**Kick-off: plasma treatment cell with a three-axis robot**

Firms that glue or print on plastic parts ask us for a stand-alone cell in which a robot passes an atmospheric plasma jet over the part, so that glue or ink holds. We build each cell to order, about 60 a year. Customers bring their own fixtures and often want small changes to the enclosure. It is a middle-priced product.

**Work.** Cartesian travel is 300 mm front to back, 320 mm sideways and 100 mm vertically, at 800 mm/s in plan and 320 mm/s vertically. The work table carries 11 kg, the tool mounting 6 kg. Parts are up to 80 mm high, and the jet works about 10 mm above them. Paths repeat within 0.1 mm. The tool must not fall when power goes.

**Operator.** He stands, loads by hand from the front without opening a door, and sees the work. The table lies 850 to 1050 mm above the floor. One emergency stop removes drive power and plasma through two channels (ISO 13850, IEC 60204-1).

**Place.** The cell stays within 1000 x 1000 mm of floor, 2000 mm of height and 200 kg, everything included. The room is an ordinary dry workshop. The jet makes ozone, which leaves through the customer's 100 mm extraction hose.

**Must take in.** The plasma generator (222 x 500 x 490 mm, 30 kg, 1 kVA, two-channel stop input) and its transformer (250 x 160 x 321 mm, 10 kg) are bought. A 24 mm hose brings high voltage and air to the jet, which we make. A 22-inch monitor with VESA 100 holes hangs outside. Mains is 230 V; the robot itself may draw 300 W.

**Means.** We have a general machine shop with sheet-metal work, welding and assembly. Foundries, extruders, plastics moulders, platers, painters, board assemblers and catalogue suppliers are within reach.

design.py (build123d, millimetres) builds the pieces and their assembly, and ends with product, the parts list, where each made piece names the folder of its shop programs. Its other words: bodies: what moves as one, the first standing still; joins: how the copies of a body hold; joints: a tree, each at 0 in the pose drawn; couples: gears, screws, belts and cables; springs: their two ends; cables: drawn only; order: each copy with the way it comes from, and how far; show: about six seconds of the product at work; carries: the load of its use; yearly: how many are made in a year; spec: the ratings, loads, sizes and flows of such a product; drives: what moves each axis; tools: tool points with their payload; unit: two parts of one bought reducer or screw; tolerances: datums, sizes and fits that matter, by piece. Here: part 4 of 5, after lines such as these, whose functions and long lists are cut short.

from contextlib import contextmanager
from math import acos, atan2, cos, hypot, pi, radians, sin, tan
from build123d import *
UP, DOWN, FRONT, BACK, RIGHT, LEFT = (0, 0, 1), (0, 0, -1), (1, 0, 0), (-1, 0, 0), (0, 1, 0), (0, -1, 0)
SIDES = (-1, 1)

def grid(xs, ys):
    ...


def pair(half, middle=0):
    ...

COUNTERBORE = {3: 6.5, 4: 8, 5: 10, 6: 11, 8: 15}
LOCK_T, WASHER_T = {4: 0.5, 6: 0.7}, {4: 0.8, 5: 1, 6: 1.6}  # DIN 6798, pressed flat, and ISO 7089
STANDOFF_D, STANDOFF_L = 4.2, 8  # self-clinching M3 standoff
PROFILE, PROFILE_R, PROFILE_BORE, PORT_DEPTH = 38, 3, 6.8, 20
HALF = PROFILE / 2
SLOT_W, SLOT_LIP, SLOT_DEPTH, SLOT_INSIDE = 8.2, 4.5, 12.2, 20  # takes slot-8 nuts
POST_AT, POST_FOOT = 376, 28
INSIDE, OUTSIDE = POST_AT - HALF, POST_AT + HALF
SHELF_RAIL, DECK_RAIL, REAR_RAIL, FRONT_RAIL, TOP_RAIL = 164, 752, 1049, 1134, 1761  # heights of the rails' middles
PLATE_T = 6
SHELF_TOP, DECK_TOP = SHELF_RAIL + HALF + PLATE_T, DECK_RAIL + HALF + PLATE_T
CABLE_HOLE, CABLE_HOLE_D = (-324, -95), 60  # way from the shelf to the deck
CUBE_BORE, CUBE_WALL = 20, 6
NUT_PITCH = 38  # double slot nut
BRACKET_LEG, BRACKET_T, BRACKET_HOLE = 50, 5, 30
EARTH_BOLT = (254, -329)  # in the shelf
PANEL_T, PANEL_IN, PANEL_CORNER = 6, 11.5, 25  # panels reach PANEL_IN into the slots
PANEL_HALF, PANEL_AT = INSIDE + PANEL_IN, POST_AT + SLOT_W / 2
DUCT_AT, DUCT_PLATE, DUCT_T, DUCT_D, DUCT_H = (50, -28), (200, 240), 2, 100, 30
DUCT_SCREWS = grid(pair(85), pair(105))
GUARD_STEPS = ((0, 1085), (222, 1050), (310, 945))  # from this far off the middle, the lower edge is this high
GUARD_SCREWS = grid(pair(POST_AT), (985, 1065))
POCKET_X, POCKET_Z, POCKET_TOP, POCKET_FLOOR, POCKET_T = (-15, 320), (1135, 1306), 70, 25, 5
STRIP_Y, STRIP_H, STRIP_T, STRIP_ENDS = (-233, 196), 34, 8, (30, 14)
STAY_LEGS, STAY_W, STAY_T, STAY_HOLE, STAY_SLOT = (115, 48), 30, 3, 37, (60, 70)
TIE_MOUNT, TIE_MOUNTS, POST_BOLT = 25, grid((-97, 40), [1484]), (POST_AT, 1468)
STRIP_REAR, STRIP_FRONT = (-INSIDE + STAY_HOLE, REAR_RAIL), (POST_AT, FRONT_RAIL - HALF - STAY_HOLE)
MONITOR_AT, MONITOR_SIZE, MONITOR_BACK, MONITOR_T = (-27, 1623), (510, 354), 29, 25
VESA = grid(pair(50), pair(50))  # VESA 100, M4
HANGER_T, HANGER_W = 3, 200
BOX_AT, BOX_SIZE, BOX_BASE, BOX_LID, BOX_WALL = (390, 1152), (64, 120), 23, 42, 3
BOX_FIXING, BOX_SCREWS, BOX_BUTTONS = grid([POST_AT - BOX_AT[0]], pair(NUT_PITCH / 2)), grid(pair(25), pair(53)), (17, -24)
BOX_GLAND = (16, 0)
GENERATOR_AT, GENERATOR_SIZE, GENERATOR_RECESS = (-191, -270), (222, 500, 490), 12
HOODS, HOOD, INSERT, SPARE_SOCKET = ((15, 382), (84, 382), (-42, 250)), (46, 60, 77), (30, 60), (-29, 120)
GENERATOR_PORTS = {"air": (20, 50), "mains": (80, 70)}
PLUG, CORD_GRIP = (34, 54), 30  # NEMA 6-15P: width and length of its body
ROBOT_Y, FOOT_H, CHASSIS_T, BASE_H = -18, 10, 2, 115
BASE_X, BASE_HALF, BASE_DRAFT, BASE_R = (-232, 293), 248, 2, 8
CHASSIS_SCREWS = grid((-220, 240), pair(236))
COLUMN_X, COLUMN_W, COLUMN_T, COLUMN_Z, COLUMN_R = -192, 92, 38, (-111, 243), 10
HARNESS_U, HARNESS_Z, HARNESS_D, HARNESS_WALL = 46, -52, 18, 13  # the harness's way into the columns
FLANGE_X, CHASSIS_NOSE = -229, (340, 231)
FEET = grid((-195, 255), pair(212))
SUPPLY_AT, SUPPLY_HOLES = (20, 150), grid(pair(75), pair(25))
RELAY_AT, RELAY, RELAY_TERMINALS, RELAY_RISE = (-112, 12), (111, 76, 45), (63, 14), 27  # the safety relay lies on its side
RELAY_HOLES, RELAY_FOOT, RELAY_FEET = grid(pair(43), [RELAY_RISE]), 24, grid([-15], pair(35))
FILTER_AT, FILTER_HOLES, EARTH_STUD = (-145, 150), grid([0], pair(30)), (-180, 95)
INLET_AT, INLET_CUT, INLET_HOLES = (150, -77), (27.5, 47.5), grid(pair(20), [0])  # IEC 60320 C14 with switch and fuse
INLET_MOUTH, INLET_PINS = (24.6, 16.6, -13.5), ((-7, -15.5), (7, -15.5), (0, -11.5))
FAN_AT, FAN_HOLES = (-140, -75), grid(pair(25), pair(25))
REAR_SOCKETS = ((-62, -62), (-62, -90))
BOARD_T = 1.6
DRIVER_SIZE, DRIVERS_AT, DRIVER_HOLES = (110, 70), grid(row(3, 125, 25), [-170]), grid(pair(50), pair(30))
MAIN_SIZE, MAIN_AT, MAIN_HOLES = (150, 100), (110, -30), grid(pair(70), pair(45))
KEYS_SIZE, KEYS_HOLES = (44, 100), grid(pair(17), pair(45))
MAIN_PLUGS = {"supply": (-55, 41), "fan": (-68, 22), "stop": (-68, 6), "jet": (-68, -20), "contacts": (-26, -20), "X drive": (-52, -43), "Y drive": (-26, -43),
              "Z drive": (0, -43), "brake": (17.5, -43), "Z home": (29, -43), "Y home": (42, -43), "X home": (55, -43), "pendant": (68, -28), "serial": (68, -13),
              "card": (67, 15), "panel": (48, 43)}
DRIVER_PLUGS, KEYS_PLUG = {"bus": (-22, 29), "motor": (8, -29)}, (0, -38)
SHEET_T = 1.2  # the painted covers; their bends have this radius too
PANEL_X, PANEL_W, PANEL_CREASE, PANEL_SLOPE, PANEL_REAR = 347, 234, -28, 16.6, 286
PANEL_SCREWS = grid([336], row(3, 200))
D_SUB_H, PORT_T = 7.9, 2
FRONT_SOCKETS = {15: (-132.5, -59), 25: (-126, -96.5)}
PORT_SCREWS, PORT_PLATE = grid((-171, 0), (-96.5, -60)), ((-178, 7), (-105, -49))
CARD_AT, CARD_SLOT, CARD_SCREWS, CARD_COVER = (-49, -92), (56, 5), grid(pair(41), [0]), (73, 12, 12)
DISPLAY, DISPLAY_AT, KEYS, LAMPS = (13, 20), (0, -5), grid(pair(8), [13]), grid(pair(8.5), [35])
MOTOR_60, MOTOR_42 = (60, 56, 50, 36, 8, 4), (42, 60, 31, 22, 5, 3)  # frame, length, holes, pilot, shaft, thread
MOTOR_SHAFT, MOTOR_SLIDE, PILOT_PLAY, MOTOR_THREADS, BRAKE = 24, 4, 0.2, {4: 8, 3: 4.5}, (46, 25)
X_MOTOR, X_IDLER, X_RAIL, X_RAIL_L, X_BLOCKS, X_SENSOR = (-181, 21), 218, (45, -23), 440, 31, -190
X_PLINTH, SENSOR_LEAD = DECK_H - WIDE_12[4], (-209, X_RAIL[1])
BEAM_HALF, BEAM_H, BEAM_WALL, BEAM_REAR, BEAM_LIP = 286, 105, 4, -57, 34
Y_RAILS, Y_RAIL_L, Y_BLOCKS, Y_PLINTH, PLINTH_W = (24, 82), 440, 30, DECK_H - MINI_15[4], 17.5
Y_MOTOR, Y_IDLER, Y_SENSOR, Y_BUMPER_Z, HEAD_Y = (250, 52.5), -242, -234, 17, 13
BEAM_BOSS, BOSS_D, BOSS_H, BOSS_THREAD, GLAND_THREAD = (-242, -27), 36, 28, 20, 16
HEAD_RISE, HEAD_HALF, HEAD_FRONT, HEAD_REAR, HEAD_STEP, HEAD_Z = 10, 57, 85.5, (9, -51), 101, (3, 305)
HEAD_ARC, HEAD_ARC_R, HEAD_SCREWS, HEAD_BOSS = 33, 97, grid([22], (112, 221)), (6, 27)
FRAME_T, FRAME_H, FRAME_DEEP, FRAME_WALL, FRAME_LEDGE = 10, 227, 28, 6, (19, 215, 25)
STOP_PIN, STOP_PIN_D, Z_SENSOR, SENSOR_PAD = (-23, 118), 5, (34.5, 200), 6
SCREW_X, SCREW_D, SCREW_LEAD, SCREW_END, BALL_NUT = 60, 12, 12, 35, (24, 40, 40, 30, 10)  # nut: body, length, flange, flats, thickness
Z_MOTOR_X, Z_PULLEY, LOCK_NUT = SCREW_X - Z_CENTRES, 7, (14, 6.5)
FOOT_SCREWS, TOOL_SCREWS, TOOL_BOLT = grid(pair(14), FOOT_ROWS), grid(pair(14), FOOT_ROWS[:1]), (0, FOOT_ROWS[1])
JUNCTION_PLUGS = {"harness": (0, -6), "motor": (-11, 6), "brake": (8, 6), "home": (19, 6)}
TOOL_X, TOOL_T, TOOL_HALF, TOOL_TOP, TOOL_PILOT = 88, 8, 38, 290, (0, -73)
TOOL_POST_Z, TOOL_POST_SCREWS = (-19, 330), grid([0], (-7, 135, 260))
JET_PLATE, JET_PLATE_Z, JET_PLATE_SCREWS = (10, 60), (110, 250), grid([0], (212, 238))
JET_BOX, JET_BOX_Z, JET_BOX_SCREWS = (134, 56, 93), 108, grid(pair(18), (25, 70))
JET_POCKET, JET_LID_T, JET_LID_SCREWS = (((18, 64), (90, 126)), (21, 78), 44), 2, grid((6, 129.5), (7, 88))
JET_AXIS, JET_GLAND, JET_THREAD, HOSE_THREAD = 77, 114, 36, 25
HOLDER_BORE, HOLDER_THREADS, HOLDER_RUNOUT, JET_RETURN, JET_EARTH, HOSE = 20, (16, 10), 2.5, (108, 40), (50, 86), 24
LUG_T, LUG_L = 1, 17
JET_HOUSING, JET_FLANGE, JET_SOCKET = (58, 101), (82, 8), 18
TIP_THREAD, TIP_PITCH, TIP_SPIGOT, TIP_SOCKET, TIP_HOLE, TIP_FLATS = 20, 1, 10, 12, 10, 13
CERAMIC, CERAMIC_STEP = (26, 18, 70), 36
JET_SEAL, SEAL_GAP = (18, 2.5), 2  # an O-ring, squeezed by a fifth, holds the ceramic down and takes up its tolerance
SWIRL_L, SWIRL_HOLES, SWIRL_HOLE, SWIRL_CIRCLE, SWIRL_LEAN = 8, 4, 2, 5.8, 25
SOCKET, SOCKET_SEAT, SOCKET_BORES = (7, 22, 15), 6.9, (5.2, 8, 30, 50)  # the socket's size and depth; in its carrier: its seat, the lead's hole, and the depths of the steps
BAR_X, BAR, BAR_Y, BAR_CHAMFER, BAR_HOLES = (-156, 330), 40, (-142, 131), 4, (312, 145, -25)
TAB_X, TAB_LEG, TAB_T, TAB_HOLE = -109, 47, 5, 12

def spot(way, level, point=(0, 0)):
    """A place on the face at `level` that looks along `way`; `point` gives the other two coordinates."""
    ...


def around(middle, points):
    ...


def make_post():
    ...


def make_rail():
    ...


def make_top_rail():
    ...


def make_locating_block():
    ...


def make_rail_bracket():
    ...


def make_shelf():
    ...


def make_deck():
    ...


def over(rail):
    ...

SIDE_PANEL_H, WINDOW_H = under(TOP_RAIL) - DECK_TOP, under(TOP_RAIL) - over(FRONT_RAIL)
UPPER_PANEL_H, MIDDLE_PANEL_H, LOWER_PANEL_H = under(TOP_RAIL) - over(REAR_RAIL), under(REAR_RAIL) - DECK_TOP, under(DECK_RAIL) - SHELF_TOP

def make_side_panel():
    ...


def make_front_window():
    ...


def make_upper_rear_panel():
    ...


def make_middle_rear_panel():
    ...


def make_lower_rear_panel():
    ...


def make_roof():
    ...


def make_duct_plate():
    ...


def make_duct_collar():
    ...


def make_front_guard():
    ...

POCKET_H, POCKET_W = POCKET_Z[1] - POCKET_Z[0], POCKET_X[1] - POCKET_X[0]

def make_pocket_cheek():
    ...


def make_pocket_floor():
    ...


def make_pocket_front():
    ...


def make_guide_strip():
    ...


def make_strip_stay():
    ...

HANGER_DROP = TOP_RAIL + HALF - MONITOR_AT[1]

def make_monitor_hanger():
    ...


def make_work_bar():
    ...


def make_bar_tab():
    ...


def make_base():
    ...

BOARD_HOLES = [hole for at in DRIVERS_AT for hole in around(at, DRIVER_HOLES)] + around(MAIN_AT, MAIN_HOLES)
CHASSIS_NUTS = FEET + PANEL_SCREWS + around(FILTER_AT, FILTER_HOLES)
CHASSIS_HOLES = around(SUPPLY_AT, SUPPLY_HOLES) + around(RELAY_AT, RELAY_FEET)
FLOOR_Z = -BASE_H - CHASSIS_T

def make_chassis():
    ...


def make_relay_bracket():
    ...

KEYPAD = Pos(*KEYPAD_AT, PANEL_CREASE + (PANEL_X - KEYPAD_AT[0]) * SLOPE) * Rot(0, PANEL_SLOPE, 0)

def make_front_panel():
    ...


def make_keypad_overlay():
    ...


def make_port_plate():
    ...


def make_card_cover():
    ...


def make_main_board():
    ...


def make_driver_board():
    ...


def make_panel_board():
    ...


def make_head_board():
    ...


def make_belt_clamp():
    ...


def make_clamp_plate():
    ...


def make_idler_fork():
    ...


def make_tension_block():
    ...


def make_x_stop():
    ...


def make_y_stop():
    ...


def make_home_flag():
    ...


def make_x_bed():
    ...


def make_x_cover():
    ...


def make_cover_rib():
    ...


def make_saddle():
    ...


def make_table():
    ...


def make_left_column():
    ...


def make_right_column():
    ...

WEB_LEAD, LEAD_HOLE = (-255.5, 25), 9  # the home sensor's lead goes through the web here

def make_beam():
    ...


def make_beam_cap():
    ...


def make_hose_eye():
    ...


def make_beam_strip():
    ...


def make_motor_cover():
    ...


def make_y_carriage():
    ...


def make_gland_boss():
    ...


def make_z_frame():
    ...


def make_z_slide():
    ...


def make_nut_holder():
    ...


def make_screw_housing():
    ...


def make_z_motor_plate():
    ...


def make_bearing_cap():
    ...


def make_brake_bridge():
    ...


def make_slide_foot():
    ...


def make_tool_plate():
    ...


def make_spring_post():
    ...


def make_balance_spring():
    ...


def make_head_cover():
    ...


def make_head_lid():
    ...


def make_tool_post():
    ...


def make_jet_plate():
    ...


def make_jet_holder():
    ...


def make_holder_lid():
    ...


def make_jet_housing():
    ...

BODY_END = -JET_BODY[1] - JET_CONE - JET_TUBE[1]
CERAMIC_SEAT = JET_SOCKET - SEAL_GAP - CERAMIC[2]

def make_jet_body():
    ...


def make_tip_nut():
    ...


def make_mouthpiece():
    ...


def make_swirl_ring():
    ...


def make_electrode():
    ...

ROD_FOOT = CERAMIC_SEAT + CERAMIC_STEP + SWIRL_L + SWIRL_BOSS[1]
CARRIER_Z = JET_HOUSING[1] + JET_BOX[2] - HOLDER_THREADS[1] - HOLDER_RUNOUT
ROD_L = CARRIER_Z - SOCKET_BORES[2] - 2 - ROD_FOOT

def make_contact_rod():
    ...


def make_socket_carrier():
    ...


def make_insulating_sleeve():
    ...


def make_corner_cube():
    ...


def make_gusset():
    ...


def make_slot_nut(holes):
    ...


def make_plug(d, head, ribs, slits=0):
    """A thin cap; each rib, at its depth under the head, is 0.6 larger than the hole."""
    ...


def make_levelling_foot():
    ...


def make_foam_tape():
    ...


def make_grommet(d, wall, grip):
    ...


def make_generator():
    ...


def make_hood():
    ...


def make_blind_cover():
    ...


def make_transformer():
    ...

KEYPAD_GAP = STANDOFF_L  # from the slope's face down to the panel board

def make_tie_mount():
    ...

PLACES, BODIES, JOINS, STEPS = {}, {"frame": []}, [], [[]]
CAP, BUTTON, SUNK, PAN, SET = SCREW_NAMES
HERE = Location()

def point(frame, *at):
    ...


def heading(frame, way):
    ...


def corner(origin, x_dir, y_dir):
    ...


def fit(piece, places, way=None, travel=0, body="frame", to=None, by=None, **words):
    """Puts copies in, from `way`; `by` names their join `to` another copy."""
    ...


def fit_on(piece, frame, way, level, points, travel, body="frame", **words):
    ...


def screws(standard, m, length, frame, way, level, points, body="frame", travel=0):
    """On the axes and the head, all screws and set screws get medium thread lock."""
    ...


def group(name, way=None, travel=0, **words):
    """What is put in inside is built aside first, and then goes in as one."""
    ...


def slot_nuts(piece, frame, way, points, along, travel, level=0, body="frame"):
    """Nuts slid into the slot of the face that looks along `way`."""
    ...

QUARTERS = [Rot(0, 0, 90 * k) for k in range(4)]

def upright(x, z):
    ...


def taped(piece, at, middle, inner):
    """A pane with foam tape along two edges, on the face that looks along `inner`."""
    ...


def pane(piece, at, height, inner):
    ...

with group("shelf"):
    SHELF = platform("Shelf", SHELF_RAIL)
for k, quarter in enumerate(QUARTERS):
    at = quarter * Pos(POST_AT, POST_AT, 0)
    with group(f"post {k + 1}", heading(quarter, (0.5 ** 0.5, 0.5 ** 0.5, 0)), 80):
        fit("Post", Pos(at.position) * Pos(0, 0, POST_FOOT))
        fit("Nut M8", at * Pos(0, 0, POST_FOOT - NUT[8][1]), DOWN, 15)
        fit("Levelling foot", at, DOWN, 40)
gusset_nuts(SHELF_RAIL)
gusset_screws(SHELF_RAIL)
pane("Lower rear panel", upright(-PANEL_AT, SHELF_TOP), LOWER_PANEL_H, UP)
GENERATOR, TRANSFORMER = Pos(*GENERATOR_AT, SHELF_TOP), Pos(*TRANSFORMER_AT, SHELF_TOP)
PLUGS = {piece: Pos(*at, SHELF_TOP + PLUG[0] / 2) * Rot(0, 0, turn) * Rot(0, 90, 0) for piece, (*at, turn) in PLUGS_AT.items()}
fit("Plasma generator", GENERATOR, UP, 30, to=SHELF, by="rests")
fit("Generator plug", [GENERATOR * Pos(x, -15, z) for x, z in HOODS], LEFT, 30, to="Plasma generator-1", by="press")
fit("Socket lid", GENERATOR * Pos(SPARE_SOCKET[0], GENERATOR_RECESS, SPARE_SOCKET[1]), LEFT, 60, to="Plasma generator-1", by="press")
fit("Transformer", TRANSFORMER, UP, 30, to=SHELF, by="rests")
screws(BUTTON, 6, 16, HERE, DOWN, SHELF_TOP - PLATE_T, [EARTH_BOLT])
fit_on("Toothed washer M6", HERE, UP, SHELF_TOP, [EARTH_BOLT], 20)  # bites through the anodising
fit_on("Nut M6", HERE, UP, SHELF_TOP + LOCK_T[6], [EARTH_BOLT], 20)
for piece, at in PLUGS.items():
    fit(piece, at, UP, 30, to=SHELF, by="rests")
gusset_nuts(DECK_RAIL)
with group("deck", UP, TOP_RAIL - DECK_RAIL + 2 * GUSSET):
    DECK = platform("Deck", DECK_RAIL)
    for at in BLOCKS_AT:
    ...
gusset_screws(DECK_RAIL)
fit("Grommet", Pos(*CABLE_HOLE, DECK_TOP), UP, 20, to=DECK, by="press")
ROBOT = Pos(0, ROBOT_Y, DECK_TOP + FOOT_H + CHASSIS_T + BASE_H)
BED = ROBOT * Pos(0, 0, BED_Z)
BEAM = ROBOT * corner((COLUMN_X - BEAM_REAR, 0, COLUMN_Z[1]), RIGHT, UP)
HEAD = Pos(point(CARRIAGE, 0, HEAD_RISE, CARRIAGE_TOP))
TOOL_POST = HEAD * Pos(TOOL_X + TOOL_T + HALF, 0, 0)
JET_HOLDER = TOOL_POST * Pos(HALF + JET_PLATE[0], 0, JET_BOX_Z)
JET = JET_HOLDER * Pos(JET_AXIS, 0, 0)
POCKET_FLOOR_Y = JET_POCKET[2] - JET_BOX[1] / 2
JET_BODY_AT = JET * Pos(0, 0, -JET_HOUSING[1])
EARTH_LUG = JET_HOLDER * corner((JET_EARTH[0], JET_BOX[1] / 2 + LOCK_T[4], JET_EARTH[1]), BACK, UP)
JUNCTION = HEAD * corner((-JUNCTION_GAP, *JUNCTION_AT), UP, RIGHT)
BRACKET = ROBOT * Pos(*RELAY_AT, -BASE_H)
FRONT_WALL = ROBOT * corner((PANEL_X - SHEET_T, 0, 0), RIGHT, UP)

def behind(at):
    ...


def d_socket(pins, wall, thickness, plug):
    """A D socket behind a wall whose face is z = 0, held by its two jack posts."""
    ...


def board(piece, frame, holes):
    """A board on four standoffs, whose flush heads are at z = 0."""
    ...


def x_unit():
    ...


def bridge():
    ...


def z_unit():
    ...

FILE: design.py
def jet():
    seat, rod = CERAMIC_SEAT + CERAMIC_STEP, JET_BODY_AT * Pos(0, 0, ROD_FOOT)
    fit("Jet body", JET_BODY_AT, body="slide")
    fit("Ceramic tube", JET_BODY_AT * Pos(0, 0, CERAMIC_SEAT), UP, CERAMIC[2], "slide")
    with group("electrode", UP, CERAMIC[2]):
        fit("Swirl ring", JET_BODY_AT * Pos(0, 0, seat), body="slide")
        fit("Electrode", JET_BODY_AT * Pos(0, 0, seat), DOWN, 20, "slide")
        fit("Contact rod", rod, UP, 20, "slide")
        fit("Rod tube", rod, UP, ROD_L + 20, "slide", to="Contact rod-1", by="press")
    fit("Insulating sleeve", JET_BODY_AT * Pos(0, 0, seat + SWIRL_L), UP, ROD_L + 30, "slide")
    fit("Jet seal", JET_BODY_AT * Pos(0, 0, JET_SOCKET - SEAL_GAP / 2), UP, ROD_L, "slide")
    fit("Jet housing", JET, UP, ROD_L + 20, "slide")
    with group("nozzle", DOWN, 30):
        nut = fit("Tip nut", JET_BODY_AT * Pos(0, 0, BODY_END - 0.2), body="slide")
        fit("Mouthpiece", JET_BODY_AT * Pos(0, 0, BODY_END - TIP_SPIGOT), UP, 25, "slide", to=nut, by="press")


def tool():
    along = corner((0, 0, 0), UP, LEFT)  # x along the tool post, z to the front
    fit("Tool plate", HEAD * Pos(TOOL_X, 0, 0), body="slide")
    fit("Tool post", TOOL_POST, FRONT, 10, "slide")
    slot_nuts("Slot nut", TOOL_POST * along, DOWN, [(z, y) for y, z in TOOL_POST_SCREWS], UP, 350, -HALF, "slide")
    screws(BUTTON, 6, 16, HEAD, BACK, TOOL_X + 3.4, TOOL_POST_SCREWS, "slide")
    slot_nuts("Slot nut", TOOL_POST * along, UP, [(z, y) for y, z in JET_PLATE_SCREWS], UP, 150, HALF, "slide")
    with group("jet holder", FRONT, 20):
        fit("Jet holder", JET_HOLDER, body="slide")
        fit("Jet plate", TOOL_POST * Pos(HALF, 0, 0), BACK, 10, "slide")
        screws(SUNK, 5, 20, JET_HOLDER, BACK, -JET_PLATE[0], JET_BOX_SCREWS, "slide")
        with group("jet", DOWN, JET_BOX[2]):
            jet()
        fit_on("Toothed washer M4", JET_HOLDER, LEFT, POCKET_FLOOR_Y, [JET_RETURN], 50, "slide")
        screws(PAN, 4, 6, JET_HOLDER, LEFT, POCKET_FLOOR_Y - LOCK_T[4], [JET_RETURN], "slide", 55)
        fit("Toothed washer M4", EARTH_LUG * Pos(0, 0, -LOCK_T[4]), RIGHT, 10, "slide")  # on a spot that is left bare
        fit("Earth lug", EARTH_LUG, RIGHT, 10, "slide")
        screws(PAN, 4, 8, EARTH_LUG, UP, LUG_T, [(0, 0)], "slide")
        fit("Holder lid", JET_HOLDER * Pos(0, -JET_BOX[1] / 2, 0), LEFT, 10, "slide")
        screws(PAN, 3, 6, JET_HOLDER, LEFT, -JET_BOX[1] / 2 - JET_LID_T, JET_LID_SCREWS, "slide")
    screws(BUTTON, 6, 16, TOOL_POST, FRONT, HALF + JET_PLATE[0] - 4, JET_PLATE_SCREWS, "slide")
    carrier = JET_BODY_AT * Pos(0, 0, CARRIER_Z)
    with group("lead's plug", UP, 80):  # made up on the hose's end
        plug = fit("Socket carrier", carrier, body="slide")
        fit("Lead socket", carrier * Pos(0, 0, -SOCKET_BORES[1]), DOWN, SOCKET_BORES[3], "slide", to=plug, by="press")
    fit_on("Hose fitting", JET_HOLDER, UP, JET_BOX[2], [(JET_AXIS, 0)], 20, "slide")
    fit_on("Cable gland M20", JET_HOLDER, UP, JET_BOX[2], [(JET_GLAND, 0)], 20, "slide")


def chassis_unit():
    chassis, under_floor = fit("Chassis", ROBOT), ROBOT * Pos(0, 0, FLOOR_Z)
    fit_on("Clinch nut M3", behind(INLET_AT), DOWN, -CHASSIS_T, INLET_HOLES, 10, to=chassis, by="press")
    fit_on("Clinch nut M4", ROBOT, UP, -BASE_H, CHASSIS_NUTS, 10, to=chassis, by="press")
    fit("Standoff", [under_floor * Pos(*hole) for hole in BOARD_HOLES], DOWN, 15, to=chassis, by="press")
    fit("Earth stud", under_floor * Pos(*EARTH_STUD), DOWN, 15, to=chassis, by="press")
    fit_on("Toothed washer M4", ROBOT, UP, -BASE_H, [EARTH_STUD], 15)
    fit_on("Nut M4", ROBOT, UP, LOCK_T[4] - BASE_H, [EARTH_STUD], 15)
    fit("Power supply", ROBOT * Pos(*SUPPLY_AT, -BASE_H), UP, 20)
    with group("safety relay", UP, 20):
        bracket = fit("Relay bracket", BRACKET)
        fit_on("Clinch nut M4", BRACKET, UP, CHASSIS_T, RELAY_FEET, 10, to=bracket, by="press")
        fit_on("Clinch nut M4", BRACKET, BACK, -CHASSIS_T, RELAY_HOLES, 10, to=bracket, by="press")
        fit("Safety relay", BRACKET * Pos(0, 0, RELAY_RISE), FRONT, 10)
        screws(PAN, 4, 8, BRACKET, FRONT, 2, RELAY_HOLES)
    screws(PAN, 4, 6, ROBOT, DOWN, FLOOR_Z, CHASSIS_HOLES)
    fit("Mains filter", ROBOT * Pos(*FILTER_AT, 2 - BASE_H), UP, 20)
    fit_on("Toothed washer M4", ROBOT, UP, 3 - BASE_H, around(FILTER_AT, FILTER_HOLES), 40)
    screws(PAN, 4, 6, ROBOT, UP, 3 + LOCK_T[4] - BASE_H, around(FILTER_AT, FILTER_HOLES), travel=40)
    board("Main board", under_floor * Pos(*MAIN_AT), MAIN_HOLES)
    for at in DRIVERS_AT:
        board("Driver board", under_floor * Pos(*at), DRIVER_HOLES)
    fit("Mains inlet", behind(INLET_AT), BACK, 40)
    screws(PAN, 3, 8, behind(INLET_AT), UP, 3, INLET_HOLES)
    fit("Inlet plug", behind(INLET_AT), BACK, 30, to="Mains inlet-1", by="press")
    fan = behind(FAN_AT) * Pos(0, 0, -CHASSIS_T) * Rot(180, 0, 0)
    fit("Fan", fan, FRONT, 10)
    screws(PAN, 4, 35, behind(FAN_AT), UP, 0, FAN_HOLES)
    fit_on("Nut M4", fan, UP, 25, FAN_HOLES, 15)
    for at in REAR_SOCKETS:
        d_socket(15, behind(at), CHASSIS_T, True)
    fit("Rubber foot", [under_floor * Pos(*at) for at in FEET], DOWN, 10, to=DECK, by="rests")
    screws(PAN, 4, 8, under_floor, DOWN, -3, FEET)


def front_unit():
    front, slope = fit("Front panel", ROBOT), ROBOT * KEYPAD
    inside = slope * Rot(180, 0, 0)
    fit("Panel standoff", [inside * Pos(*hole) for hole in KEYS_HOLES], heading(slope, UP), 15, to=front, by="press")  # flush, with painted heads
    face = slope * Pos(0, 0, -KEYPAD_GAP)
    with group("panel board", heading(slope, DOWN), 15):
        keypad = fit("Panel board", face * Pos(0, 0, -BOARD_T))
        for piece, places in (("Display", [DISPLAY_AT]), ("Key", KEYS), ("Power lamp", LAMPS[:1]), ("Alarm lamp", LAMPS[1:])):
            fit_on(piece, face, UP, 0, places, 10, to=keypad, by="solder")
    screws(PAN, 3, 6, face, DOWN, -BOARD_T, KEYS_HOLES)
    fit("Keypad overlay", slope, heading(slope, UP), 10, to=front, by="glue")
    with group("ports", BACK, 30):
        plate = fit("Port plate", ROBOT * Pos(PANEL_X - SHEET_T, 0, 0))
        fit_on("Clinch nut M3", FRONT_WALL, DOWN, -PORT_T, PORT_SCREWS, 10, to=plate, by="press")
        for pins, at in FRONT_SOCKETS.items():
            d_socket(pins, FRONT_WALL * Pos(*at), PORT_T, False)
    screws(PAN, 3, 6, ROBOT, FRONT, PANEL_X, PORT_SCREWS)
    card = FRONT_WALL * Pos(*CARD_AT)
    fit("Card socket", card * Pos(0, 0, -PORT_T), BACK, 20)
    fit("Card cover", card * Pos(0, 0, SHEET_T), FRONT, 15)
    screws(PAN, 3, 8, card, UP, SHEET_T + 1.5, CARD_SCREWS)
    fit("D plug", FRONT_WALL * Pos(*FRONT_SOCKETS[15], 4.6), FRONT, 20)


with group("robot", UP, TOP_RAIL - DECK_TOP):
    BASE = fit("Base", ROBOT)
    x_unit()
    bridge()
    z_unit()
    with group("tool", FRONT, 30):
        tool()
    screws(SUNK, 5, 16, HEAD, FRONT, TOOL_X + TOOL_T, TOOL_SCREWS, "slide")
    screws(CAP, 6, 20, HEAD, FRONT, TOOL_X + TOOL_T, [TOOL_BOLT], "slide")
    with group("chassis", DOWN, 90):
        chassis_unit()
    screws(BUTTON, 5, 12, ROBOT, DOWN, FLOOR_Z, CHASSIS_SCREWS)
    with group("front panel", FRONT, 80):
        front_unit()
    screws(PAN, 4, 6, ROBOT, DOWN, FLOOR_Z - SHEET_T, PANEL_SCREWS)

for k, y in enumerate(BAR_Y):
    bar = ROBOT * Pos(0, y, 0)
    with group(f"work bar {k + 1}", UP, 60):
        fit("Work bar", bar, to=BASE, by="rests")
        way = (BACK, LEFT)[k]  # the left tab faces the front, the right one the side
        tab = bar * Pos(TAB_X, 0, BAR) * corner((0, 0, 0), way, UP) * Pos(-BAR / 2 - 4, 0, 0)
        fit("Bar tab", tab, UP, 10)
        screws(BUTTON, 6, 20, bar, UP, BAR + TAB_T, [(TAB_X, 0)])


# ---- Middle rails, panels and roof
def middle_rail(x, height, stay_at):
    rail = Pos(x, 0, height) * Rot(0, 0, 90)
    brackets = [corner((x, side * INSIDE, height + HALF), (0, -side, 0), UP) for side in SIDES]
    with group(f"rail at {height}", UP, TOP_RAIL - height + 60):
        fit("Rail", rail)
        for side, y, bracket in zip(SIDES, STRIP_Y, brackets):
            stay = stay_at(y, (0, -side, 0))
            slot_nuts("Double slot nut", stay, RIGHT, [(STAY_SLOT[0], 0)], (0, side, 0), 300)
            fit("Strip stay", stay, heading(stay, RIGHT), 10)
            screws(BUTTON, 6, 12, stay, RIGHT, STAY_T, grid(pair(NUT_PITCH / 2, STAY_SLOT[0]), [0]))
            slot_nuts("Slot nut", bracket, RIGHT, [(BRACKET_HOLE, 0)], (0, side, 0), BRACKET_LEG)
            fit("Rail bracket", bracket, UP, 10)
            screws(BUTTON, 6, 16, bracket, RIGHT, BRACKET_T, [(BRACKET_HOLE, 0)])
    for bracket in brackets:
        slot_nuts("Slot nut", bracket, FRONT, [(BRACKET_HOLE, 0)], UP, TOP_RAIL - height)
        screws(BUTTON, 6, 16, bracket, FRONT, BRACKET_T, [(BRACKET_HOLE, 0)])


pane("Middle rear panel", upright(-PANEL_AT, DECK_TOP), MIDDLE_PANEL_H, UP)
middle_rail(-POST_AT, REAR_RAIL, lambda y, inward: corner((-INSIDE, y, REAR_RAIL), inward, FRONT))
STRIP_WAY = Vector(STRIP_FRONT[0] - STRIP_REAR[0], 0, STRIP_FRONT[1] - STRIP_REAR[1]).normalized()
for side, y in zip(SIDES, STRIP_Y):
    fit("Guide strip", corner((STRIP_REAR[0], y + side * STRIP_T / 2, STRIP_REAR[1]), STRIP_WAY, RIGHT), FRONT, 2 * OUTSIDE)
middle_rail(POST_AT, FRONT_RAIL, lambda y, inward: corner((POST_AT, y, FRONT_RAIL - HALF), inward, DOWN))
for side, y in zip(SIDES, STRIP_Y):
    screws(BUTTON, 6, 20, HERE, (0, -side, 0), y - side * STAY_T, [STRIP_REAR, STRIP_FRONT])
    fit_on("Washer M6", HERE, (0, side, 0), y + side * STRIP_T, [STRIP_REAR, STRIP_FRONT], 15)
    fit_on("Nut M6", HERE, (0, side, 0), y + side * (STRIP_T + WASHER_T[6]), [STRIP_REAR, STRIP_FRONT], 15)

POST_FACE = corner((OUTSIDE, 0, 0), UP, LEFT)  # x up the front posts, z to the front
slot_nuts("Slot nut", POST_FACE, UP, [(z, -y) for y, z in GUARD_SCREWS], UP, TOP_RAIL - DECK_TOP)
fit("Front guard", upright(OUTSIDE, GUARD_STEPS[2][1]), FRONT, 10)
fit_on("Washer M6", HERE, FRONT, OUTSIDE + PANEL_T, GUARD_SCREWS, 10)
screws(BUTTON, 6, 16, HERE, FRONT, OUTSIDE + PANEL_T + WASHER_T[6], GUARD_SCREWS)

STATION = Pos(OUTSIDE, *BOX_AT)
LID = STATION * Pos(BOX_BASE, 0, 0)
slot_nuts("Double slot nut", POST_FACE, UP, [(BOX_AT[1], -POST_AT)], UP, TOP_RAIL - DECK_TOP)
fit("Station base", STATION, FRONT, 10)
screws(BUTTON, 6, 16, STATION, FRONT, 2 * BOX_WALL, BOX_FIXING, travel=40)
with group("station lid", FRONT, 10):
    lid = fit("Station lid", LID)
    for piece, z in zip(("Start button", "Stop button"), BOX_BUTTONS):
        fit_on(piece, LID, FRONT, BOX_LID, [(0, z)], 35, to=lid, by="clamp")
    fit_on("Cable gland M20", LID, DOWN, -BOX_SIZE[1] / 2, [BOX_GLAND], 15)
    fit_on("Gland nut", LID, UP, BOX_WALL - BOX_SIZE[1] / 2, [BOX_GLAND], 8)
screws(CAP, 4, 20, LID, FRONT, 10, BOX_SCREWS, travel=60)

slot_nuts("Slot nut", POST_FACE, UP, [(POST_BOLT[1], -POST_BOLT[0])], UP, TOP_RAIL - POST_BOLT[1])  # a peg for the teach pendant
fit_on("Nut M6", HERE, FRONT, OUTSIDE, [POST_BOLT], 10)
screws(CAP, 6, 30, HERE, FRONT, OUTSIDE + 19, [POST_BOLT])

pane("Upper rear panel", upright(-PANEL_AT, over(REAR_RAIL)), UPPER_PANEL_H, UP)
pane("Front window", upright(PANEL_AT - PANEL_T, over(FRONT_RAIL)), WINDOW_H, DOWN)
LEFT_PANEL = pane("Side panel", corner((0, PANEL_T - PANEL_AT, DECK_TOP), FRONT, UP), SIDE_PANEL_H, DOWN)
pane("Side panel", corner((0, PANEL_AT, DECK_TOP), FRONT, UP), SIDE_PANEL_H, UP)
fit_on("Tie mount", HERE, LEFT, -PANEL_AT, TIE_MOUNTS, 10, to=LEFT_PANEL, by="glue")
POCKET = Pos(POCKET_X[0], -PANEL_AT, POCKET_Z[0])
fit("Pocket cheek", [POCKET * corner((x, 0, 0), LEFT, UP) for x in (POCKET_T, POCKET_W)], LEFT, 20, to=LEFT_PANEL, by="glue")
fit("Pocket floor", POCKET * Pos(POCKET_T, -POCKET_FLOOR, 0), DOWN, 20, to=LEFT_PANEL, by="glue")
fit("Pocket front", POCKET * corner((0, -POCKET_FLOOR, 0), FRONT, Vector(0, POCKET_FLOOR + POCKET_T - POCKET_TOP, POCKET_H).normalized()), LEFT, 20)

JOINS.extend(["Pocket front-1", f"Pocket cheek-{k}", "glue"] for k in (1, 2))

CUBES = [quarter * Pos(POST_AT, POST_AT, TOP_RAIL) for quarter in QUARTERS]
DUCT = Pos(*DUCT_AT, TOP_RAIL - SLOT_W / 2 + PANEL_T)
HANGER = Pos(OUTSIDE, *MONITOR_AT)
with group("roof", UP, 30):
    taped("Roof", Pos(0, 0, TOP_RAIL - SLOT_W / 2), 0, UP)
    for quarter in QUARTERS:
        fit("Top rail", quarter * Pos(0, -POST_AT, TOP_RAIL), heading(quarter, LEFT), 20)
    slot_nuts("Double slot nut", corner((POST_AT, MONITOR_AT[0], TOP_RAIL + HALF), RIGHT, BACK), UP, [(0, 0)], LEFT, OUTSIDE)
    for cube in CUBES:
        fit("Corner cube", cube, UP, PROFILE + 5)
        for way in (FRONT, RIGHT):
            screws(BUTTON, 8, 20, cube, way, CUBE_WALL - HALF, [(0, 0)], travel=55)
    with group("duct", UP, 10):
        plate = fit("Duct plate", DUCT)
        fit("Duct collar", DUCT * Pos(0, 0, DUCT_T), UP, 10, to=plate, by="weld")
    screws(BUTTON, 5, 16, DUCT, UP, DUCT_T, DUCT_SCREWS)
    fit_on("Washer M5", DUCT, DOWN, -PANEL_T, DUCT_SCREWS, 15)
    fit_on("Nut M5", DUCT, DOWN, -PANEL_T - WASHER_T[5], DUCT_SCREWS, 15)
for k, cube in enumerate(CUBES):
    screws(BUTTON, 8, 20, cube, UP, CUBE_WALL - HALF, [(0, 0)], travel=55)
    for way in (FRONT, RIGHT, UP):
        fit_on("Cube cap", cube, way, HALF, [(0, 0)], 10, to=f"Corner cube-{k + 1}", by="press")
with group("monitor", UP, 30):
    fit("Monitor", HANGER * Pos(HANGER_T, 0, 0))
    fit("Monitor hanger", HANGER, BACK, 10)
    screws(PAN, 4, 10, HANGER, BACK, 0, VESA)
screws(BUTTON, 6, 12, HANGER, UP, HANGER_DROP + HANGER_T, grid([-HALF], pair(NUT_PITCH / 2)))


# ======== Cables

BLACK, GREY_PVC, ORANGE, EARTH = "black rubber", "#9a9c9a plastic", "#e8642c plastic", "#b5bd2a plastic"
LIVE, NEUTRAL, RED = "#6b4226 plastic", "#2a55a5 plastic", "#c0281e plastic"


def via(frame, *points, body="frame", way=None):
    """Points of a cable's way; `way` is its direction at them."""
    return [(body, point(frame, *at), way and heading(frame, way)) for at in points]


def cable(d, finish, *runs):
    stations = [station for run in runs for station in run]
    through = []
    for k, (body, at, way) in enumerate(stations):
        here, legs = Vector(at), Vector()
        for j in (k - 1, k + 1):
            if 0 <= j < len(stations):
                leg = (Vector(stations[j][1]) - here) * (j - k)
                legs += leg / leg.length ** 2
        through.append([body, at, way or [round(c, 3) for c in legs.normalized()]])
    return {"d": d, "finish": finish, "through": through}


def coil(middle, tilt, radii, turns, rise, start=0):
    """Spare cable, wound up by hand."""
    frame, steps = Pos(middle) * Rot(tilt), round(turns * 8)
    places = [(radii[0] + (radii[1] - radii[0]) * k / steps, radians(start + 45 * k), rise * k / steps) for k in range(steps + 1)]
    return via(frame, *[(r * cos(a), r * sin(a), z) for r, a, z in places])


def spare(at, radius, start, flip=0):
    """A loose turn in the base, so that a lead is plugged in, or out, with the chassis or the front panel held aside."""
    return coil(point(ROBOT, *at), (flip, 0, 0), (radius, radius), 1, 10, start)


BOARD_TOP = FLOOR_Z + STANDOFF_L + BOARD_T


def plug_on(middle, at, way, rise=18):
    """A lead that ends in a plug on a board, coming from above (DOWN) or leaving (UP)."""
    x, y = middle[0] + at[0], middle[1] + at[1]
    return via(ROBOT, *[(x, y, BOARD_TOP + z) for z in ((rise, 0) if way == DOWN else (0, rise))], way=way)


def to_main(name):
    return plug_on(MAIN_AT, MAIN_PLUGS[name], DOWN)


def to_supply(k):
    return via(ROBOT, (SUPPLY_AT[0] - 98, SUPPLY_AT[1] + 38 - 9.5 * k, 17 - BASE_H), way=DOWN)


def relay_terminal(side, z, way):
    return via(BRACKET, (RELAY_TERMINALS[0] - 8, side * RELAY[1] / 2, RELAY_RISE + z), way=way)


def in_head(name, way):
    return via(JUNCTION, (*JUNCTION_PLUGS[name], BOARD_T), body="head", way=way)


def inlet_tab(y, z):
    return via(ROBOT, (FLANGE_X + 32, INLET_AT[0] + y, INLET_AT[1] + z), way=FRONT)


def filter_tab(side, k):
    return via(ROBOT, (FILTER_AT[0] + side * 33, FILTER_AT[1] + 12 * k, 20 - BASE_H), way=FRONT)


def up_column(side, shift):
    """From inside the base through its wall, up the column and into the beam."""
    x, y = COLUMN_X + HARNESS_U + shift, side * (BASE_HALF + COLUMN_T / 2)
    return (via(ROBOT, (x, side * (BASE_HALF - 30), HARNESS_Z - 2), (x, side * (BASE_HALF - 6), HARNESS_Z - 2), way=(0, side, 0))
            + via(ROBOT, (x - 2, y + side * 4, HARNESS_Z + 30), (x - 4, y, COLUMN_Z[1] - 20), way=UP))


X_DRIVER, Z_DRIVER, Y_DRIVER = DRIVERS_AT
HARNESS, JET_CABLE = 8, 13
BEAM_GLAND, HEAD_GLAND = BEAM * spot(RIGHT, BEAM_H, BEAM_BOSS), HEAD * spot(UP, HEAD_Z[1], HEAD_BOSS)
HOLDER_TOP = JET_HOLDER * Pos(0, 0, JET_BOX[2])
STUD = via(ROBOT, (*EARTH_STUD, FLOOR_Z + 12))
GENERATOR_EARTH, FRAME_EARTH = via(GENERATOR, (-80, GENERATOR_RECESS, 430), way=LEFT), via(HERE, (*EARTH_BOLT, SHELF_TOP + 8))


def from_hood(k):
    return via(GENERATOR, (HOODS[k][0], -51, HOODS[k][1] - HOOD[2] / 2 - 26), way=DOWN)


def from_port(name):
    return via(GENERATOR, (GENERATOR_PORTS[name][0], GENERATOR_RECESS - 10, GENERATOR_PORTS[name][1]), way=LEFT)


def into_plug(piece):
    return via(PLUGS[piece], (0, 0, -35), (0, 0, CORD_GRIP), way=UP)


def through_deck(x, y, way):
    return via(Pos(*CABLE_HOLE, DECK_TOP), *[(x, y, z * way[2]) for z in (-45, 15)], way=way)


CABLES = [
    # Mains and earth inside the base
    *[cable(2.4, colour, inlet_tab(7 * k, -15.5), filter_tab(-1, k)) for k, colour in zip(SIDES, (NEUTRAL, LIVE))],
    *[cable(2.4, colour, filter_tab(1, k), via(ROBOT, (-100, 172 + 10 * k, -76 + 3 * k)), to_supply(end)) for k, end, colour in ((1, 0, LIVE), (-1, 1, NEUTRAL))],
    cable(2.4, EARTH, inlet_tab(0, -11.5), via(ROBOT, (-186, 132, -78), (-182, 105, -86)), STUD),
    cable(2.4, EARTH, STUD, via(ROBOT, (-168, 98, -86), (-105, 122, -72), (-84, 160, -72)), to_supply(2)),
    # 24 V from the supply to the main board, and from there to the drivers
    *[cable(2.8, colour, via(ROBOT, (SUPPLY_AT[0] - 98, SUPPLY_AT[1] + 38 - 9.5 * end, 17 - BASE_H), way=UP), via(ROBOT, (-72, 95 + 5 * k, -72 + 3 * k), (20, 40 + 5 * k, -70 + 3 * k)),
            plug_on(around(MAIN_AT, [(2.5 * k, 0)])[0], MAIN_PLUGS["supply"], DOWN)) for k, end, colour in ((-1, 8, RED), (1, 5, BLACK))],
    *[cable(6, GREY_PVC, plug_on(at, DRIVER_PLUGS["bus"], UP), via(ROBOT, over_), to_main(f"{axis} drive"))
      for axis, at, over_ in (("X", X_DRIVER, (-30, -110, -62)), ("Z", Z_DRIVER, (55, -107, -52)), ("Y", Y_DRIVER, (106, -107, -66)))],
    # The safety relay: its own supply, and three of its contacts, which lie in the drives' feeds
    cable(4, GREY_PVC, relay_terminal(-1, 0, LEFT), via(ROBOT, (-35, -56, -78), (15, -40, -68)), to_main("stop")),
    cable(8, GREY_PVC, relay_terminal(1, 0, RIGHT), via(ROBOT, (-35, 78, -72), (20, 55, -56), (68, -15, -56)), to_main("contacts")),
    # Motors
    cable(6, GREY_PVC, plug_on(X_DRIVER, DRIVER_PLUGS["motor"], UP), spare((-145, -140, -66), 38, 0), via(ROBOT, (-150, -80, -68)),
          via(BED, (X_MOTOR[0], X_MOTOR[1] - 55, -46), (X_MOTOR[0], X_MOTOR[1] - 30, -46), way=RIGHT)),
    cable(6, GREY_PVC, plug_on(Y_DRIVER, DRIVER_PLUGS["motor"], UP), via(ROBOT, (150, -170, -58), (132, -100, -52), (108, -40, -50), (85, 20, -48)), spare((-20, 135, -60), 40, 45), via(ROBOT, (-100, 180, -50)), up_column(1, 0),
          via(BEAM, (BASE_HALF + COLUMN_T / 2, Y_MOTOR[1] - 30, BEAM_REAR + HARNESS_U - 4), way=RIGHT)),
    cable(HARNESS, BLACK, plug_on(Z_DRIVER, DRIVER_PLUGS["motor"], UP), via(ROBOT, (5, -192, -58)), spare((-45, -160, -42), 32, 90, 180), via(ROBOT, (-110, -186, -50)), up_column(-1, 3),
          via(BEAM, (-265, 22, BEAM_REAR + HARNESS_U - 2)), via(BEAM_GLAND, (0, 0, -18), (0, 0, BOSS_H + 90), way=UP),
          via(HERE, (-166, -240, 1400), (-186, -200, 1358), (-198, -120, 1324), (-196, -20, 1328)),
          via(HEAD, (-92, 50, 235), (-62, 45, 350), (-25, 34, 403), body="head"), via(HEAD_GLAND, (0, 0, BOSS_H + 28), (0, 0, -14), body="head", way=DOWN),
          via(HEAD, (-12, 40, 240), (-38, 38, 195), (-36, 34, 158), body="head"), in_head("harness", DOWN)),
    # The head's board hands that harness on to motor, brake and home sensor; in the base, the cores of the last two go to the main board
    cable(5, GREY_PVC, in_head("motor", UP), via(HEAD, (-34, 48, 150), (-26, 46, 186), body="head"), via(HEAD, (Z_MOTOR_X, MOTOR_42[0] / 2, 198), body="head", way=LEFT)),
    cable(2.5, BLACK, in_head("brake", UP), via(HEAD, (-19, 50, 172), (-20, 52, 192), (-9, 52, 234), (20, 50, 252), (46, 42, 280), body="head"),
          via(HEAD, (SCREW_X, BRAKE[0] / 2, 290), body="head", way=LEFT)),
    cable(2.5, BLACK, in_head("home", UP), via(HEAD, (-16, 49, 190), (-6, 47, 232), (22, 44, 240), (42, 42, 218), body="head"),
          via(HEAD, (FRAME_T + SENSOR_PAD + 15, Z_SENSOR[0] + 4.6, Z_SENSOR[1] + 2), body="head", way=BACK)),
    *[cable(2.5, BLACK, via(ROBOT, (5, -192, -58), (60 + 10 * k, -150, -40 - 3 * k), (115 + 12 * k, -96, -56)), to_main(name)) for k, name in enumerate(("brake", "Z home"))],
    # Home sensors of X and Y, fan and sockets
    cable(2.5, BLACK, via(BED, (X_SENSOR - 13, X_RAIL[1], X_PLINTH + 2), way=BACK), via(BED, (*SENSOR_LEAD, 4), (*SENSOR_LEAD, -10), way=DOWN),
          via(ROBOT, (-190, -45, -52)), spare((-70, -30, -54), 30, 270), via(ROBOT, (-10, -60, -46), (70, -60, -48), (140, -66, -58)), to_main("X home")),
    cable(2.5, BLACK, via(BEAM, (Y_SENSOR - 3.5, Y_RAILS[0] + 4.6, Y_PLINTH + 10), way=BACK), via(BEAM, (*WEB_LEAD, 10), (*WEB_LEAD, -3), way=DOWN),
          via(BEAM, (-266, 18, -17)), [(body, at, [-c for c in way]) for body, at, way in reversed(up_column(-1, -4))],
          via(ROBOT, (-128, -170, -42)), spare((50, -150, -28), 28, 270, 180), via(ROBOT, (138, -100, -46)), to_main("Y home")),
    *[cable(1.6, colour, via(ROBOT, (FLANGE_X + 27, FAN_AT[0] + 29.5, FAN_AT[1] + k), way=FRONT), via(ROBOT, (-150, -92, -96 + k), (-10, -72, -94 + k), (22, -22, -76 + k)),
            plug_on(around(MAIN_AT, [(0, 1.25 * k)])[0], MAIN_PLUGS["fan"], DOWN)) for k, colour in zip(SIDES, (BLACK, RED))],
    *[cable(4, GREY_PVC, via(ROBOT, (FLANGE_X + 11, *at), way=FRONT), via(ROBOT, (-130, at[0], at[1] - 6), (-75, -52, RELAY_RISE + z - BASE_H)), relay_terminal(-1, z, RIGHT))
      for at, z in zip(REAR_SOCKETS, (12, -12))],
    cable(4, GREY_PVC, via(ROBOT, (FLANGE_X + 11, REAR_SOCKETS[1][0] - 6, REAR_SOCKETS[1][1]), way=FRONT), via(ROBOT, (-130, -74, -88), (5, -64, -72)), to_main("jet")),
    *[cable(d, GREY_PVC, via(ROBOT, (PANEL_X - SHEET_T - PORT_T - deep, *at), way=BACK), spare(turn, 24, 90), to_main(name))
      for name, d, at, deep, turn in (("pendant", 4, FRONT_SOCKETS[15], 9, (255, -130, -62)), ("serial", 4, FRONT_SOCKETS[25], 9, (255, -115, -88)), ("card", 1, CARD_AT, 42, (245, -55, -80)))],
    cable(4, GREY_PVC, via(ROBOT * KEYPAD, (*KEYS_PLUG, -KEYPAD_GAP - BOARD_T), way=DOWN), spare((245, 62, -70), 24, 90), to_main("panel")),
    # The jet's hose and cable, from the shelf up behind the bridge
    cable(HOSE, "#1f4a3a rubber", via(TRANSFORMER, (82, -102, 283), way=LEFT), via(HERE, (208, 112, 415), (195, 112, 300), (130, 150, 212), (20, 165, 203), (-42, 245, 203), (-130, 305, 203),
                                                                                   (-250, 305, 215), (-330, 225, 270), (-336, 60, 440), (-334, -62, 620)),
          through_deck(-6, 10, UP), via(HERE, (-272, -62, 905), (-224, -76, 1020), (-214, -90, 1150), (-216, -78, 1240), (-220, -12, 1298)),
          via(HEAD, (-99, 120, 143), (30, 135, 205), (110, 95, 300), body="head"), via(HOLDER_TOP, (JET_AXIS - 38, 38, 118), body="slide"),
          via(HOLDER_TOP, (JET_AXIS, 0, 34), (JET_AXIS, 0, 8), body="slide", way=DOWN)),
    cable(JET_CABLE, ORANGE, via(JET_HOLDER, (JET_RETURN[0], POCKET_FLOOR_Y - 3, JET_RETURN[1]), body="slide", way=UP),
          via(HOLDER_TOP, (JET_GLAND, 0, -16), (JET_GLAND, 0, 34), body="slide", way=UP), via(HOLDER_TOP, (JET_GLAND - 12, 40, 98), (JET_GLAND - 80, 100, 88), body="slide"),
          via(HEAD, (50, 118, 245), (-109, 90, 209), body="head"), via(HERE, (-222, -45, 1373), (-224, -122, 1363), (-218, -140, 1265), (-212, -124, 1150), (-220, -104, 1020), (-268, -92, 905)),
          through_deck(2, -12, DOWN), via(HERE, (-325, -170, 520), (-325, -240, 290), (-290, -300, 205), (-180, -298, 197), (-50, -295, 212), (60, -255, 250)),
          coil((212, -68, 262), (0, 22, 24), (150, 112), 4, 62, 215), via(HERE, (60, -40, 400), (-20, 60, 400), (-25, 150, 430)), via(TRANSFORMER, (-80, -80, 283), way=RIGHT)),
    # The high-voltage lead ends in its crimped socket
    cable(5, RED, via(HOLDER_TOP, (JET_AXIS, 0, 8), body="slide", way=DOWN), via(JET_BODY_AT, (0, 0, CARRIER_Z - SOCKET_BORES[1]), body="slide", way=DOWN)),
    # Earth from the generator to the shelf's bolt, and from there to the jet's holder
    cable(4, EARTH, GENERATOR_EARTH, via(HERE, (-284, -312, 520), (-282, -340, 300), (-240, -364, 212), (-160, -340, 195), (-60, -304, 194), (150, -338, 193)), FRAME_EARTH),
    cable(5, BLACK, FRAME_EARTH, via(HERE, (300, -260, 194), (330, -60, 194), (250, 150, 194), (0, 190, 194), (-60, 262, 195), (-170, 276, 197), (-290, 268, 215), (-326, 180, 310), (-318, -60, 640)),
          through_deck(16, 12, UP), via(HERE, (-292, -10, 820), (-246, 60, 900), (-224, 97, 1020), (-211, 135, 1150), (-205, 152, 1265)),
          via(HEAD, (-60, 155, 135), (60, 120, 150), body="head"), via(EARTH_LUG, (LUG_L + 30, 0, 16), body="slide"), via(EARTH_LUG, (LUG_L, 0, 3), body="slide", way=BACK)),
    # The generator's cord and air line, its leads to the transformer and the robot, and their spare length
    cable(8, GREY_PVC, from_port("mains"), via(HERE, (-100, -305, 250), (-40, -290, 235), (0, -200, 262), (-2, -70, 330), (90, -20, 375), (215, -110, 372), (265, -60, 345)),
          coil((225, 20, 322), (0, 20, 0), (75, 62), 2, 14, 300), via(HERE, (330, -15, 262)), into_plug("Generator's plug")),
    cable(8, BLACK, from_port("air"), via(HERE, (-185, -310, 232), (-225, -345, 225), (-200, -385, 215), (-120, -372, 225), (-30, -270, 260), (60, -190, 300), (130, -230, 215),
                                          (250, -270, 193), (345, -262, 193))),  # goes on to the shop's air, 6 bar
    cable(17, BLACK, from_hood(0), via(HERE, (-178, -335, 400), (-168, -352, 270), (-90, -378, 204), (55, -385, 199), (190, -362, 199), (245, -280, 199)),
          coil((105, -205, 199), (0, 0, 0), (112, 70), 3, 54, 20), via(HERE, (120, -60, 199), (40, 60, 199)), via(TRANSFORMER, (-70, -60, 30), way=RIGHT)),
    cable(15, "#b9b6ac plastic", from_hood(2), via(HERE, (-228, -332, 290), (-195, -348, 222), (-125, -356, 200), (-20, -352, 198), (70, -335, 197), (180, -240, 215)),
          coil((220, -75, 222), (0, 10, 0), (88, 72), 3, 48, 300), via(HERE, (290, 60, 240), (230, 150, 215)), via(TRANSFORMER, (60, -60, 30), way=RIGHT)),
    cable(8, GREY_PVC, from_hood(1), via(HERE, (-85, -326, 470), (0, -322, 490), (70, -300, 590), (40, -180, 700), (-150, -130, 705), (-290, -116, 700)),
          through_deck(17, -6, UP), via(HERE, (-312, -92, 815)), via(behind(REAR_SOCKETS[1]), (0, 0, 44.6), way=DOWN)),
    cable(4, EARTH, GENERATOR_EARTH, via(HERE, (-274, -315, 540), (-272, -345, 330), (-215, -372, 215), (-110, -366, 212)),
          coil((0, -318, 222), (0, 0, 0), (66, 50), 3, 14, 230), via(HERE, (90, -330, 275), (330, -220, 330), (368, 60, 260), (300, 250, 310)), via(TRANSFORMER, (131, 0, 181), way=BACK)),
    cable(8, GREY_PVC, via(FRONT_WALL, (*FRONT_SOCKETS[15], 44.6), way=UP), via(HERE, (425, -148, 815), (425, -138, 720), (410, -115, 600), (360, -70, 480)),
          coil((205, -85, 372), (0, 24, 10), (150, 125), 2, 24, 20), via(HERE, (250, 120, 330), (340, 250, 240), (410, 330, 215), (385, 290, 198), (300, 270, 194))) | {"finish": BLACK},
    cable(7, "#c9c9bd plastic", via(LID, (*BOX_GLAND, BOX_BUTTONS[1] - 11), (*BOX_GLAND, -BOX_SIZE[1] / 2 - 28), way=DOWN),
          via(HERE, (412, 385, 950), (412, 380, 850), (422, 400, 750), (420, 345, 725), (402, 275, 775), (340, 262, 782), (100, 290, 782), (-215, 305, 782), (-290, 220, 790),
              (-335, 60, 850), (-338, -50, 850)), via(behind(REAR_SOCKETS[0]), (0, 0, 44.6), way=DOWN)),
    cable(4, GREY_PVC, via(LID, (18, 0, BOX_BUTTONS[1] + 11), (18, 0, BOX_BUTTONS[0] - 11), way=UP)),  # four of its cores go on to the start button
    cable(7, GREY_PVC, via(behind(INLET_AT), (0, INLET_MOUTH[2], 47), way=UP), via(HERE, (-310, 100, 830), (-338, -20, 905), (-332, -190, 935), (-305, -300, 935), (-300, -340, 880), (-305, -300, 800),
                                                                         (-338, -190, 805), (-340, -125, 825)),
          through_deck(-14, -14, DOWN), via(HERE, (-345, -60, 560), (-350, 150, 260), (-335, 290, 200)), into_plug("Robot's plug")),
    *[cable(6, BLACK, via(HANGER, (20, y, -140), way=DOWN), via(HERE, (415, MONITOR_AT[0] + y + 10, 1425), (410, 250 + y / 3, 1290 + y / 5), (404 + y / 25, 350, 1215 - y / 20), (404 + y / 25, 349, 1110),
                                                                (412 + y / 25, 345, 900), (412 + y / 25, 300, 700), (385, 230 + y / 6, 480), (365, 250 + y / 6, 250)), end)
      for y, end in ((-35, into_plug("Monitor's plug")), (150, via(HERE, (340, 320, 193))))],  # the second goes on to a computer
]


def copies(name, piece):
    return [at * piece for at in PLACES[name]]


if __name__ == "__main__":
    assembly = Compound(children=[
        *copies("Post", make_post()),  # Post
        *copies("Rail", make_rail()),  # Rail
        *copies("Top rail", make_top_rail()),  # Top rail
        *copies("Locating block", make_locating_block()),  # Locating block
        *copies("Rail bracket", make_rail_bracket()),  # Rail bracket
        *copies("Shelf", make_shelf()),  # Shelf
        *copies("Deck", make_deck()),  # Deck
        *copies("Side panel", make_side_panel()),  # Side panel
        *copies("Front window", make_front_window()),  # Front window
        *copies("Upper rear panel", make_upper_rear_panel()),  # Upper rear panel
        *copies("Middle rear panel", make_middle_rear_panel()),  # Middle rear panel
        *copies("Lower rear panel", make_lower_rear_panel()),  # Lower rear panel
        *copies("Roof", make_roof()),  # Roof
        *copies("Duct plate", make_duct_plate()),  # Duct plate
        *copies("Duct collar", make_duct_collar()),  # Duct collar
        *copies("Front guard", make_front_guard()),  # Front guard
        *copies("Pocket cheek", make_pocket_cheek()),  # Pocket cheek
        *copies("Pocket floor", make_pocket_floor()),  # Pocket floor
        *copies("Pocket front", make_pocket_front()),  # Pocket front
        *copies("Guide strip", make_guide_strip()),  # Guide strip
        *copies("Strip stay", make_strip_stay()),  # Strip stay
        *copies("Monitor hanger", make_monitor_hanger()),  # Monitor hanger
        *copies("Work bar", make_work_bar()),  # Work bar
        *copies("Bar tab", make_bar_tab()),  # Bar tab
        *copies("Base", make_base()),  # Base
        *copies("Chassis", make_chassis()),  # Chassis
        *copies("Relay bracket", make_relay_bracket()),  # Relay bracket
        *copies("Front panel", make_front_panel()),  # Front panel
        *copies("Keypad overlay", make_keypad_overlay()),  # Keypad overlay
        *copies("Port plate", make_port_plate()),  # Port plate
        *copies("Card cover", make_card_cover()),  # Card cover
        *copies("Main board", make_main_board()),  # Main board
        *copies("Driver board", make_driver_board()),  # Driver board
        *copies("Panel board", make_panel_board()),  # Panel board
        *copies("Head board", make_head_board()),  # Head board
        *copies("Belt clamp", make_belt_clamp()),  # Belt clamp
        *copies("Clamp plate", make_clamp_plate()),  # Clamp plate
        *copies("Idler fork", make_idler_fork()),  # Idler fork
        *copies("Tension block", make_tension_block()),  # Tension block
        *copies("X stop", make_x_stop()),  # X stop
        *copies("Y stop", make_y_stop()),  # Y stop
        *copies("Home flag", make_home_flag()),  # Home flag
        *copies("X bed", make_x_bed()),  # X bed
        *copies("X cover", make_x_cover()),  # X cover
        *copies("Cover rib", make_cover_rib()),  # Cover rib
        *copies("Saddle", make_saddle()),  # Saddle
        *copies("Table", make_table()),  # Table
        *copies("Left column", make_left_column()),  # Left column
        *copies("Right column", make_right_column()),  # Right column
        *copies("Beam", make_beam()),  # Beam
        *copies("Beam cap", make_beam_cap()),  # Beam cap
        *copies("Hose eye", make_hose_eye()),  # Hose eye
        *copies("Beam strip", make_beam_strip()),  # Beam strip
        *copies("Motor cover", make_motor_cover()),  # Motor cover
        *copies("Y carriage", make_y_carriage()),  # Y carriage
        *copies("Gland boss", make_gland_boss()),  # Gland boss
        *copies("Z frame", make_z_frame()),  # Z frame
        *copies("Z slide", make_z_slide()),  # Z slide
        *copies("Nut holder", make_nut_holder()),  # Nut holder
        *copies("Screw housing", make_screw_housing()),  # Screw housing
        *copies("Z motor plate", make_z_motor_plate()),  # Z motor plate
        *copies("Bearing cap", make_bearing_cap()),  # Bearing cap
        *copies("Brake bridge", make_brake_bridge()),  # Brake bridge
        *copies("Slide foot", make_slide_foot()),  # Slide foot
        *copies("Tool plate", make_tool_plate()),  # Tool plate
        *copies("Spring post", make_spring_post()),  # Spring post
        *copies("Balance spring", make_balance_spring()),  # Balance spring
        *copies("Head cover", make_head_cover()),  # Head cover
        *copies("Head lid", make_head_lid()),  # Head lid
        *copies("Tool post", make_tool_post()),  # Tool post
        *copies("Jet plate", make_jet_plate()),  # Jet plate
        *copies("Jet holder", make_jet_holder()),  # Jet holder
        *copies("Holder lid", make_holder_lid()),  # Holder lid
        *copies("Jet housing", make_jet_housing()),  # Jet housing
        *copies("Jet body", make_jet_body()),  # Jet body
        *copies("Tip nut", make_tip_nut()),  # Tip nut
        *copies("Mouthpiece", make_mouthpiece()),  # Mouthpiece
        *copies("Swirl ring", make_swirl_ring()),  # Swirl ring
        *copies("Electrode", make_electrode()),  # Electrode
        *copies("Insulating sleeve", make_insulating_sleeve()),  # Insulating sleeve
        *copies("Contact rod", make_contact_rod()),  # Contact rod
        *copies("Socket carrier", make_socket_carrier()),  # Socket carrier
        *copies("Corner cube", make_corner_cube()),  # Corner cube

        *copies("Gusset", make_gusset()),  # Gusset
        *copies("Slot nut", make_slot_nut([0])),  # Slot nut
        *copies("Double slot nut", make_slot_nut(pair(NUT_PITCH / 2))),  # Double slot nut
        *copies("Levelling foot", make_levelling_foot()),  # Levelling foot
        *copies("Cube cap", make_plug(CUBE_BORE, CUBE_BORE + 2, (1, 3, 5))),  # Cube cap
        *copies("Hole plug", make_plug(COUNTERBORE[6], 14, [BEAM_WALL + 0.2], 3)),  # Hole plug
        *copies("Foam tape", make_foam_tape()),  # Foam tape
        *copies("Tie mount", make_tie_mount()),  # Tie mount
        *copies("Grommet", make_grommet(CABLE_HOLE_D, 2, PLATE_T)),  # Grommet
        *copies("Cable bush", make_grommet(HARNESS_D, 1, BEAM_WALL)),  # Cable bush
        *copies("Column bush", make_grommet(HARNESS_D, 1, HARNESS_WALL)),  # Column bush
        *copies("Lead bush", make_grommet(LEAD_HOLE, 1.5, Y_PLINTH)),  # Lead bush
        *copies("Plasma generator", make_generator()),  # Plasma generator
        *copies("Generator plug", make_hood()),  # Generator plug
        *copies("Socket lid", make_blind_cover()),  # Socket lid
        *copies("Transformer", make_transformer()),  # Transformer
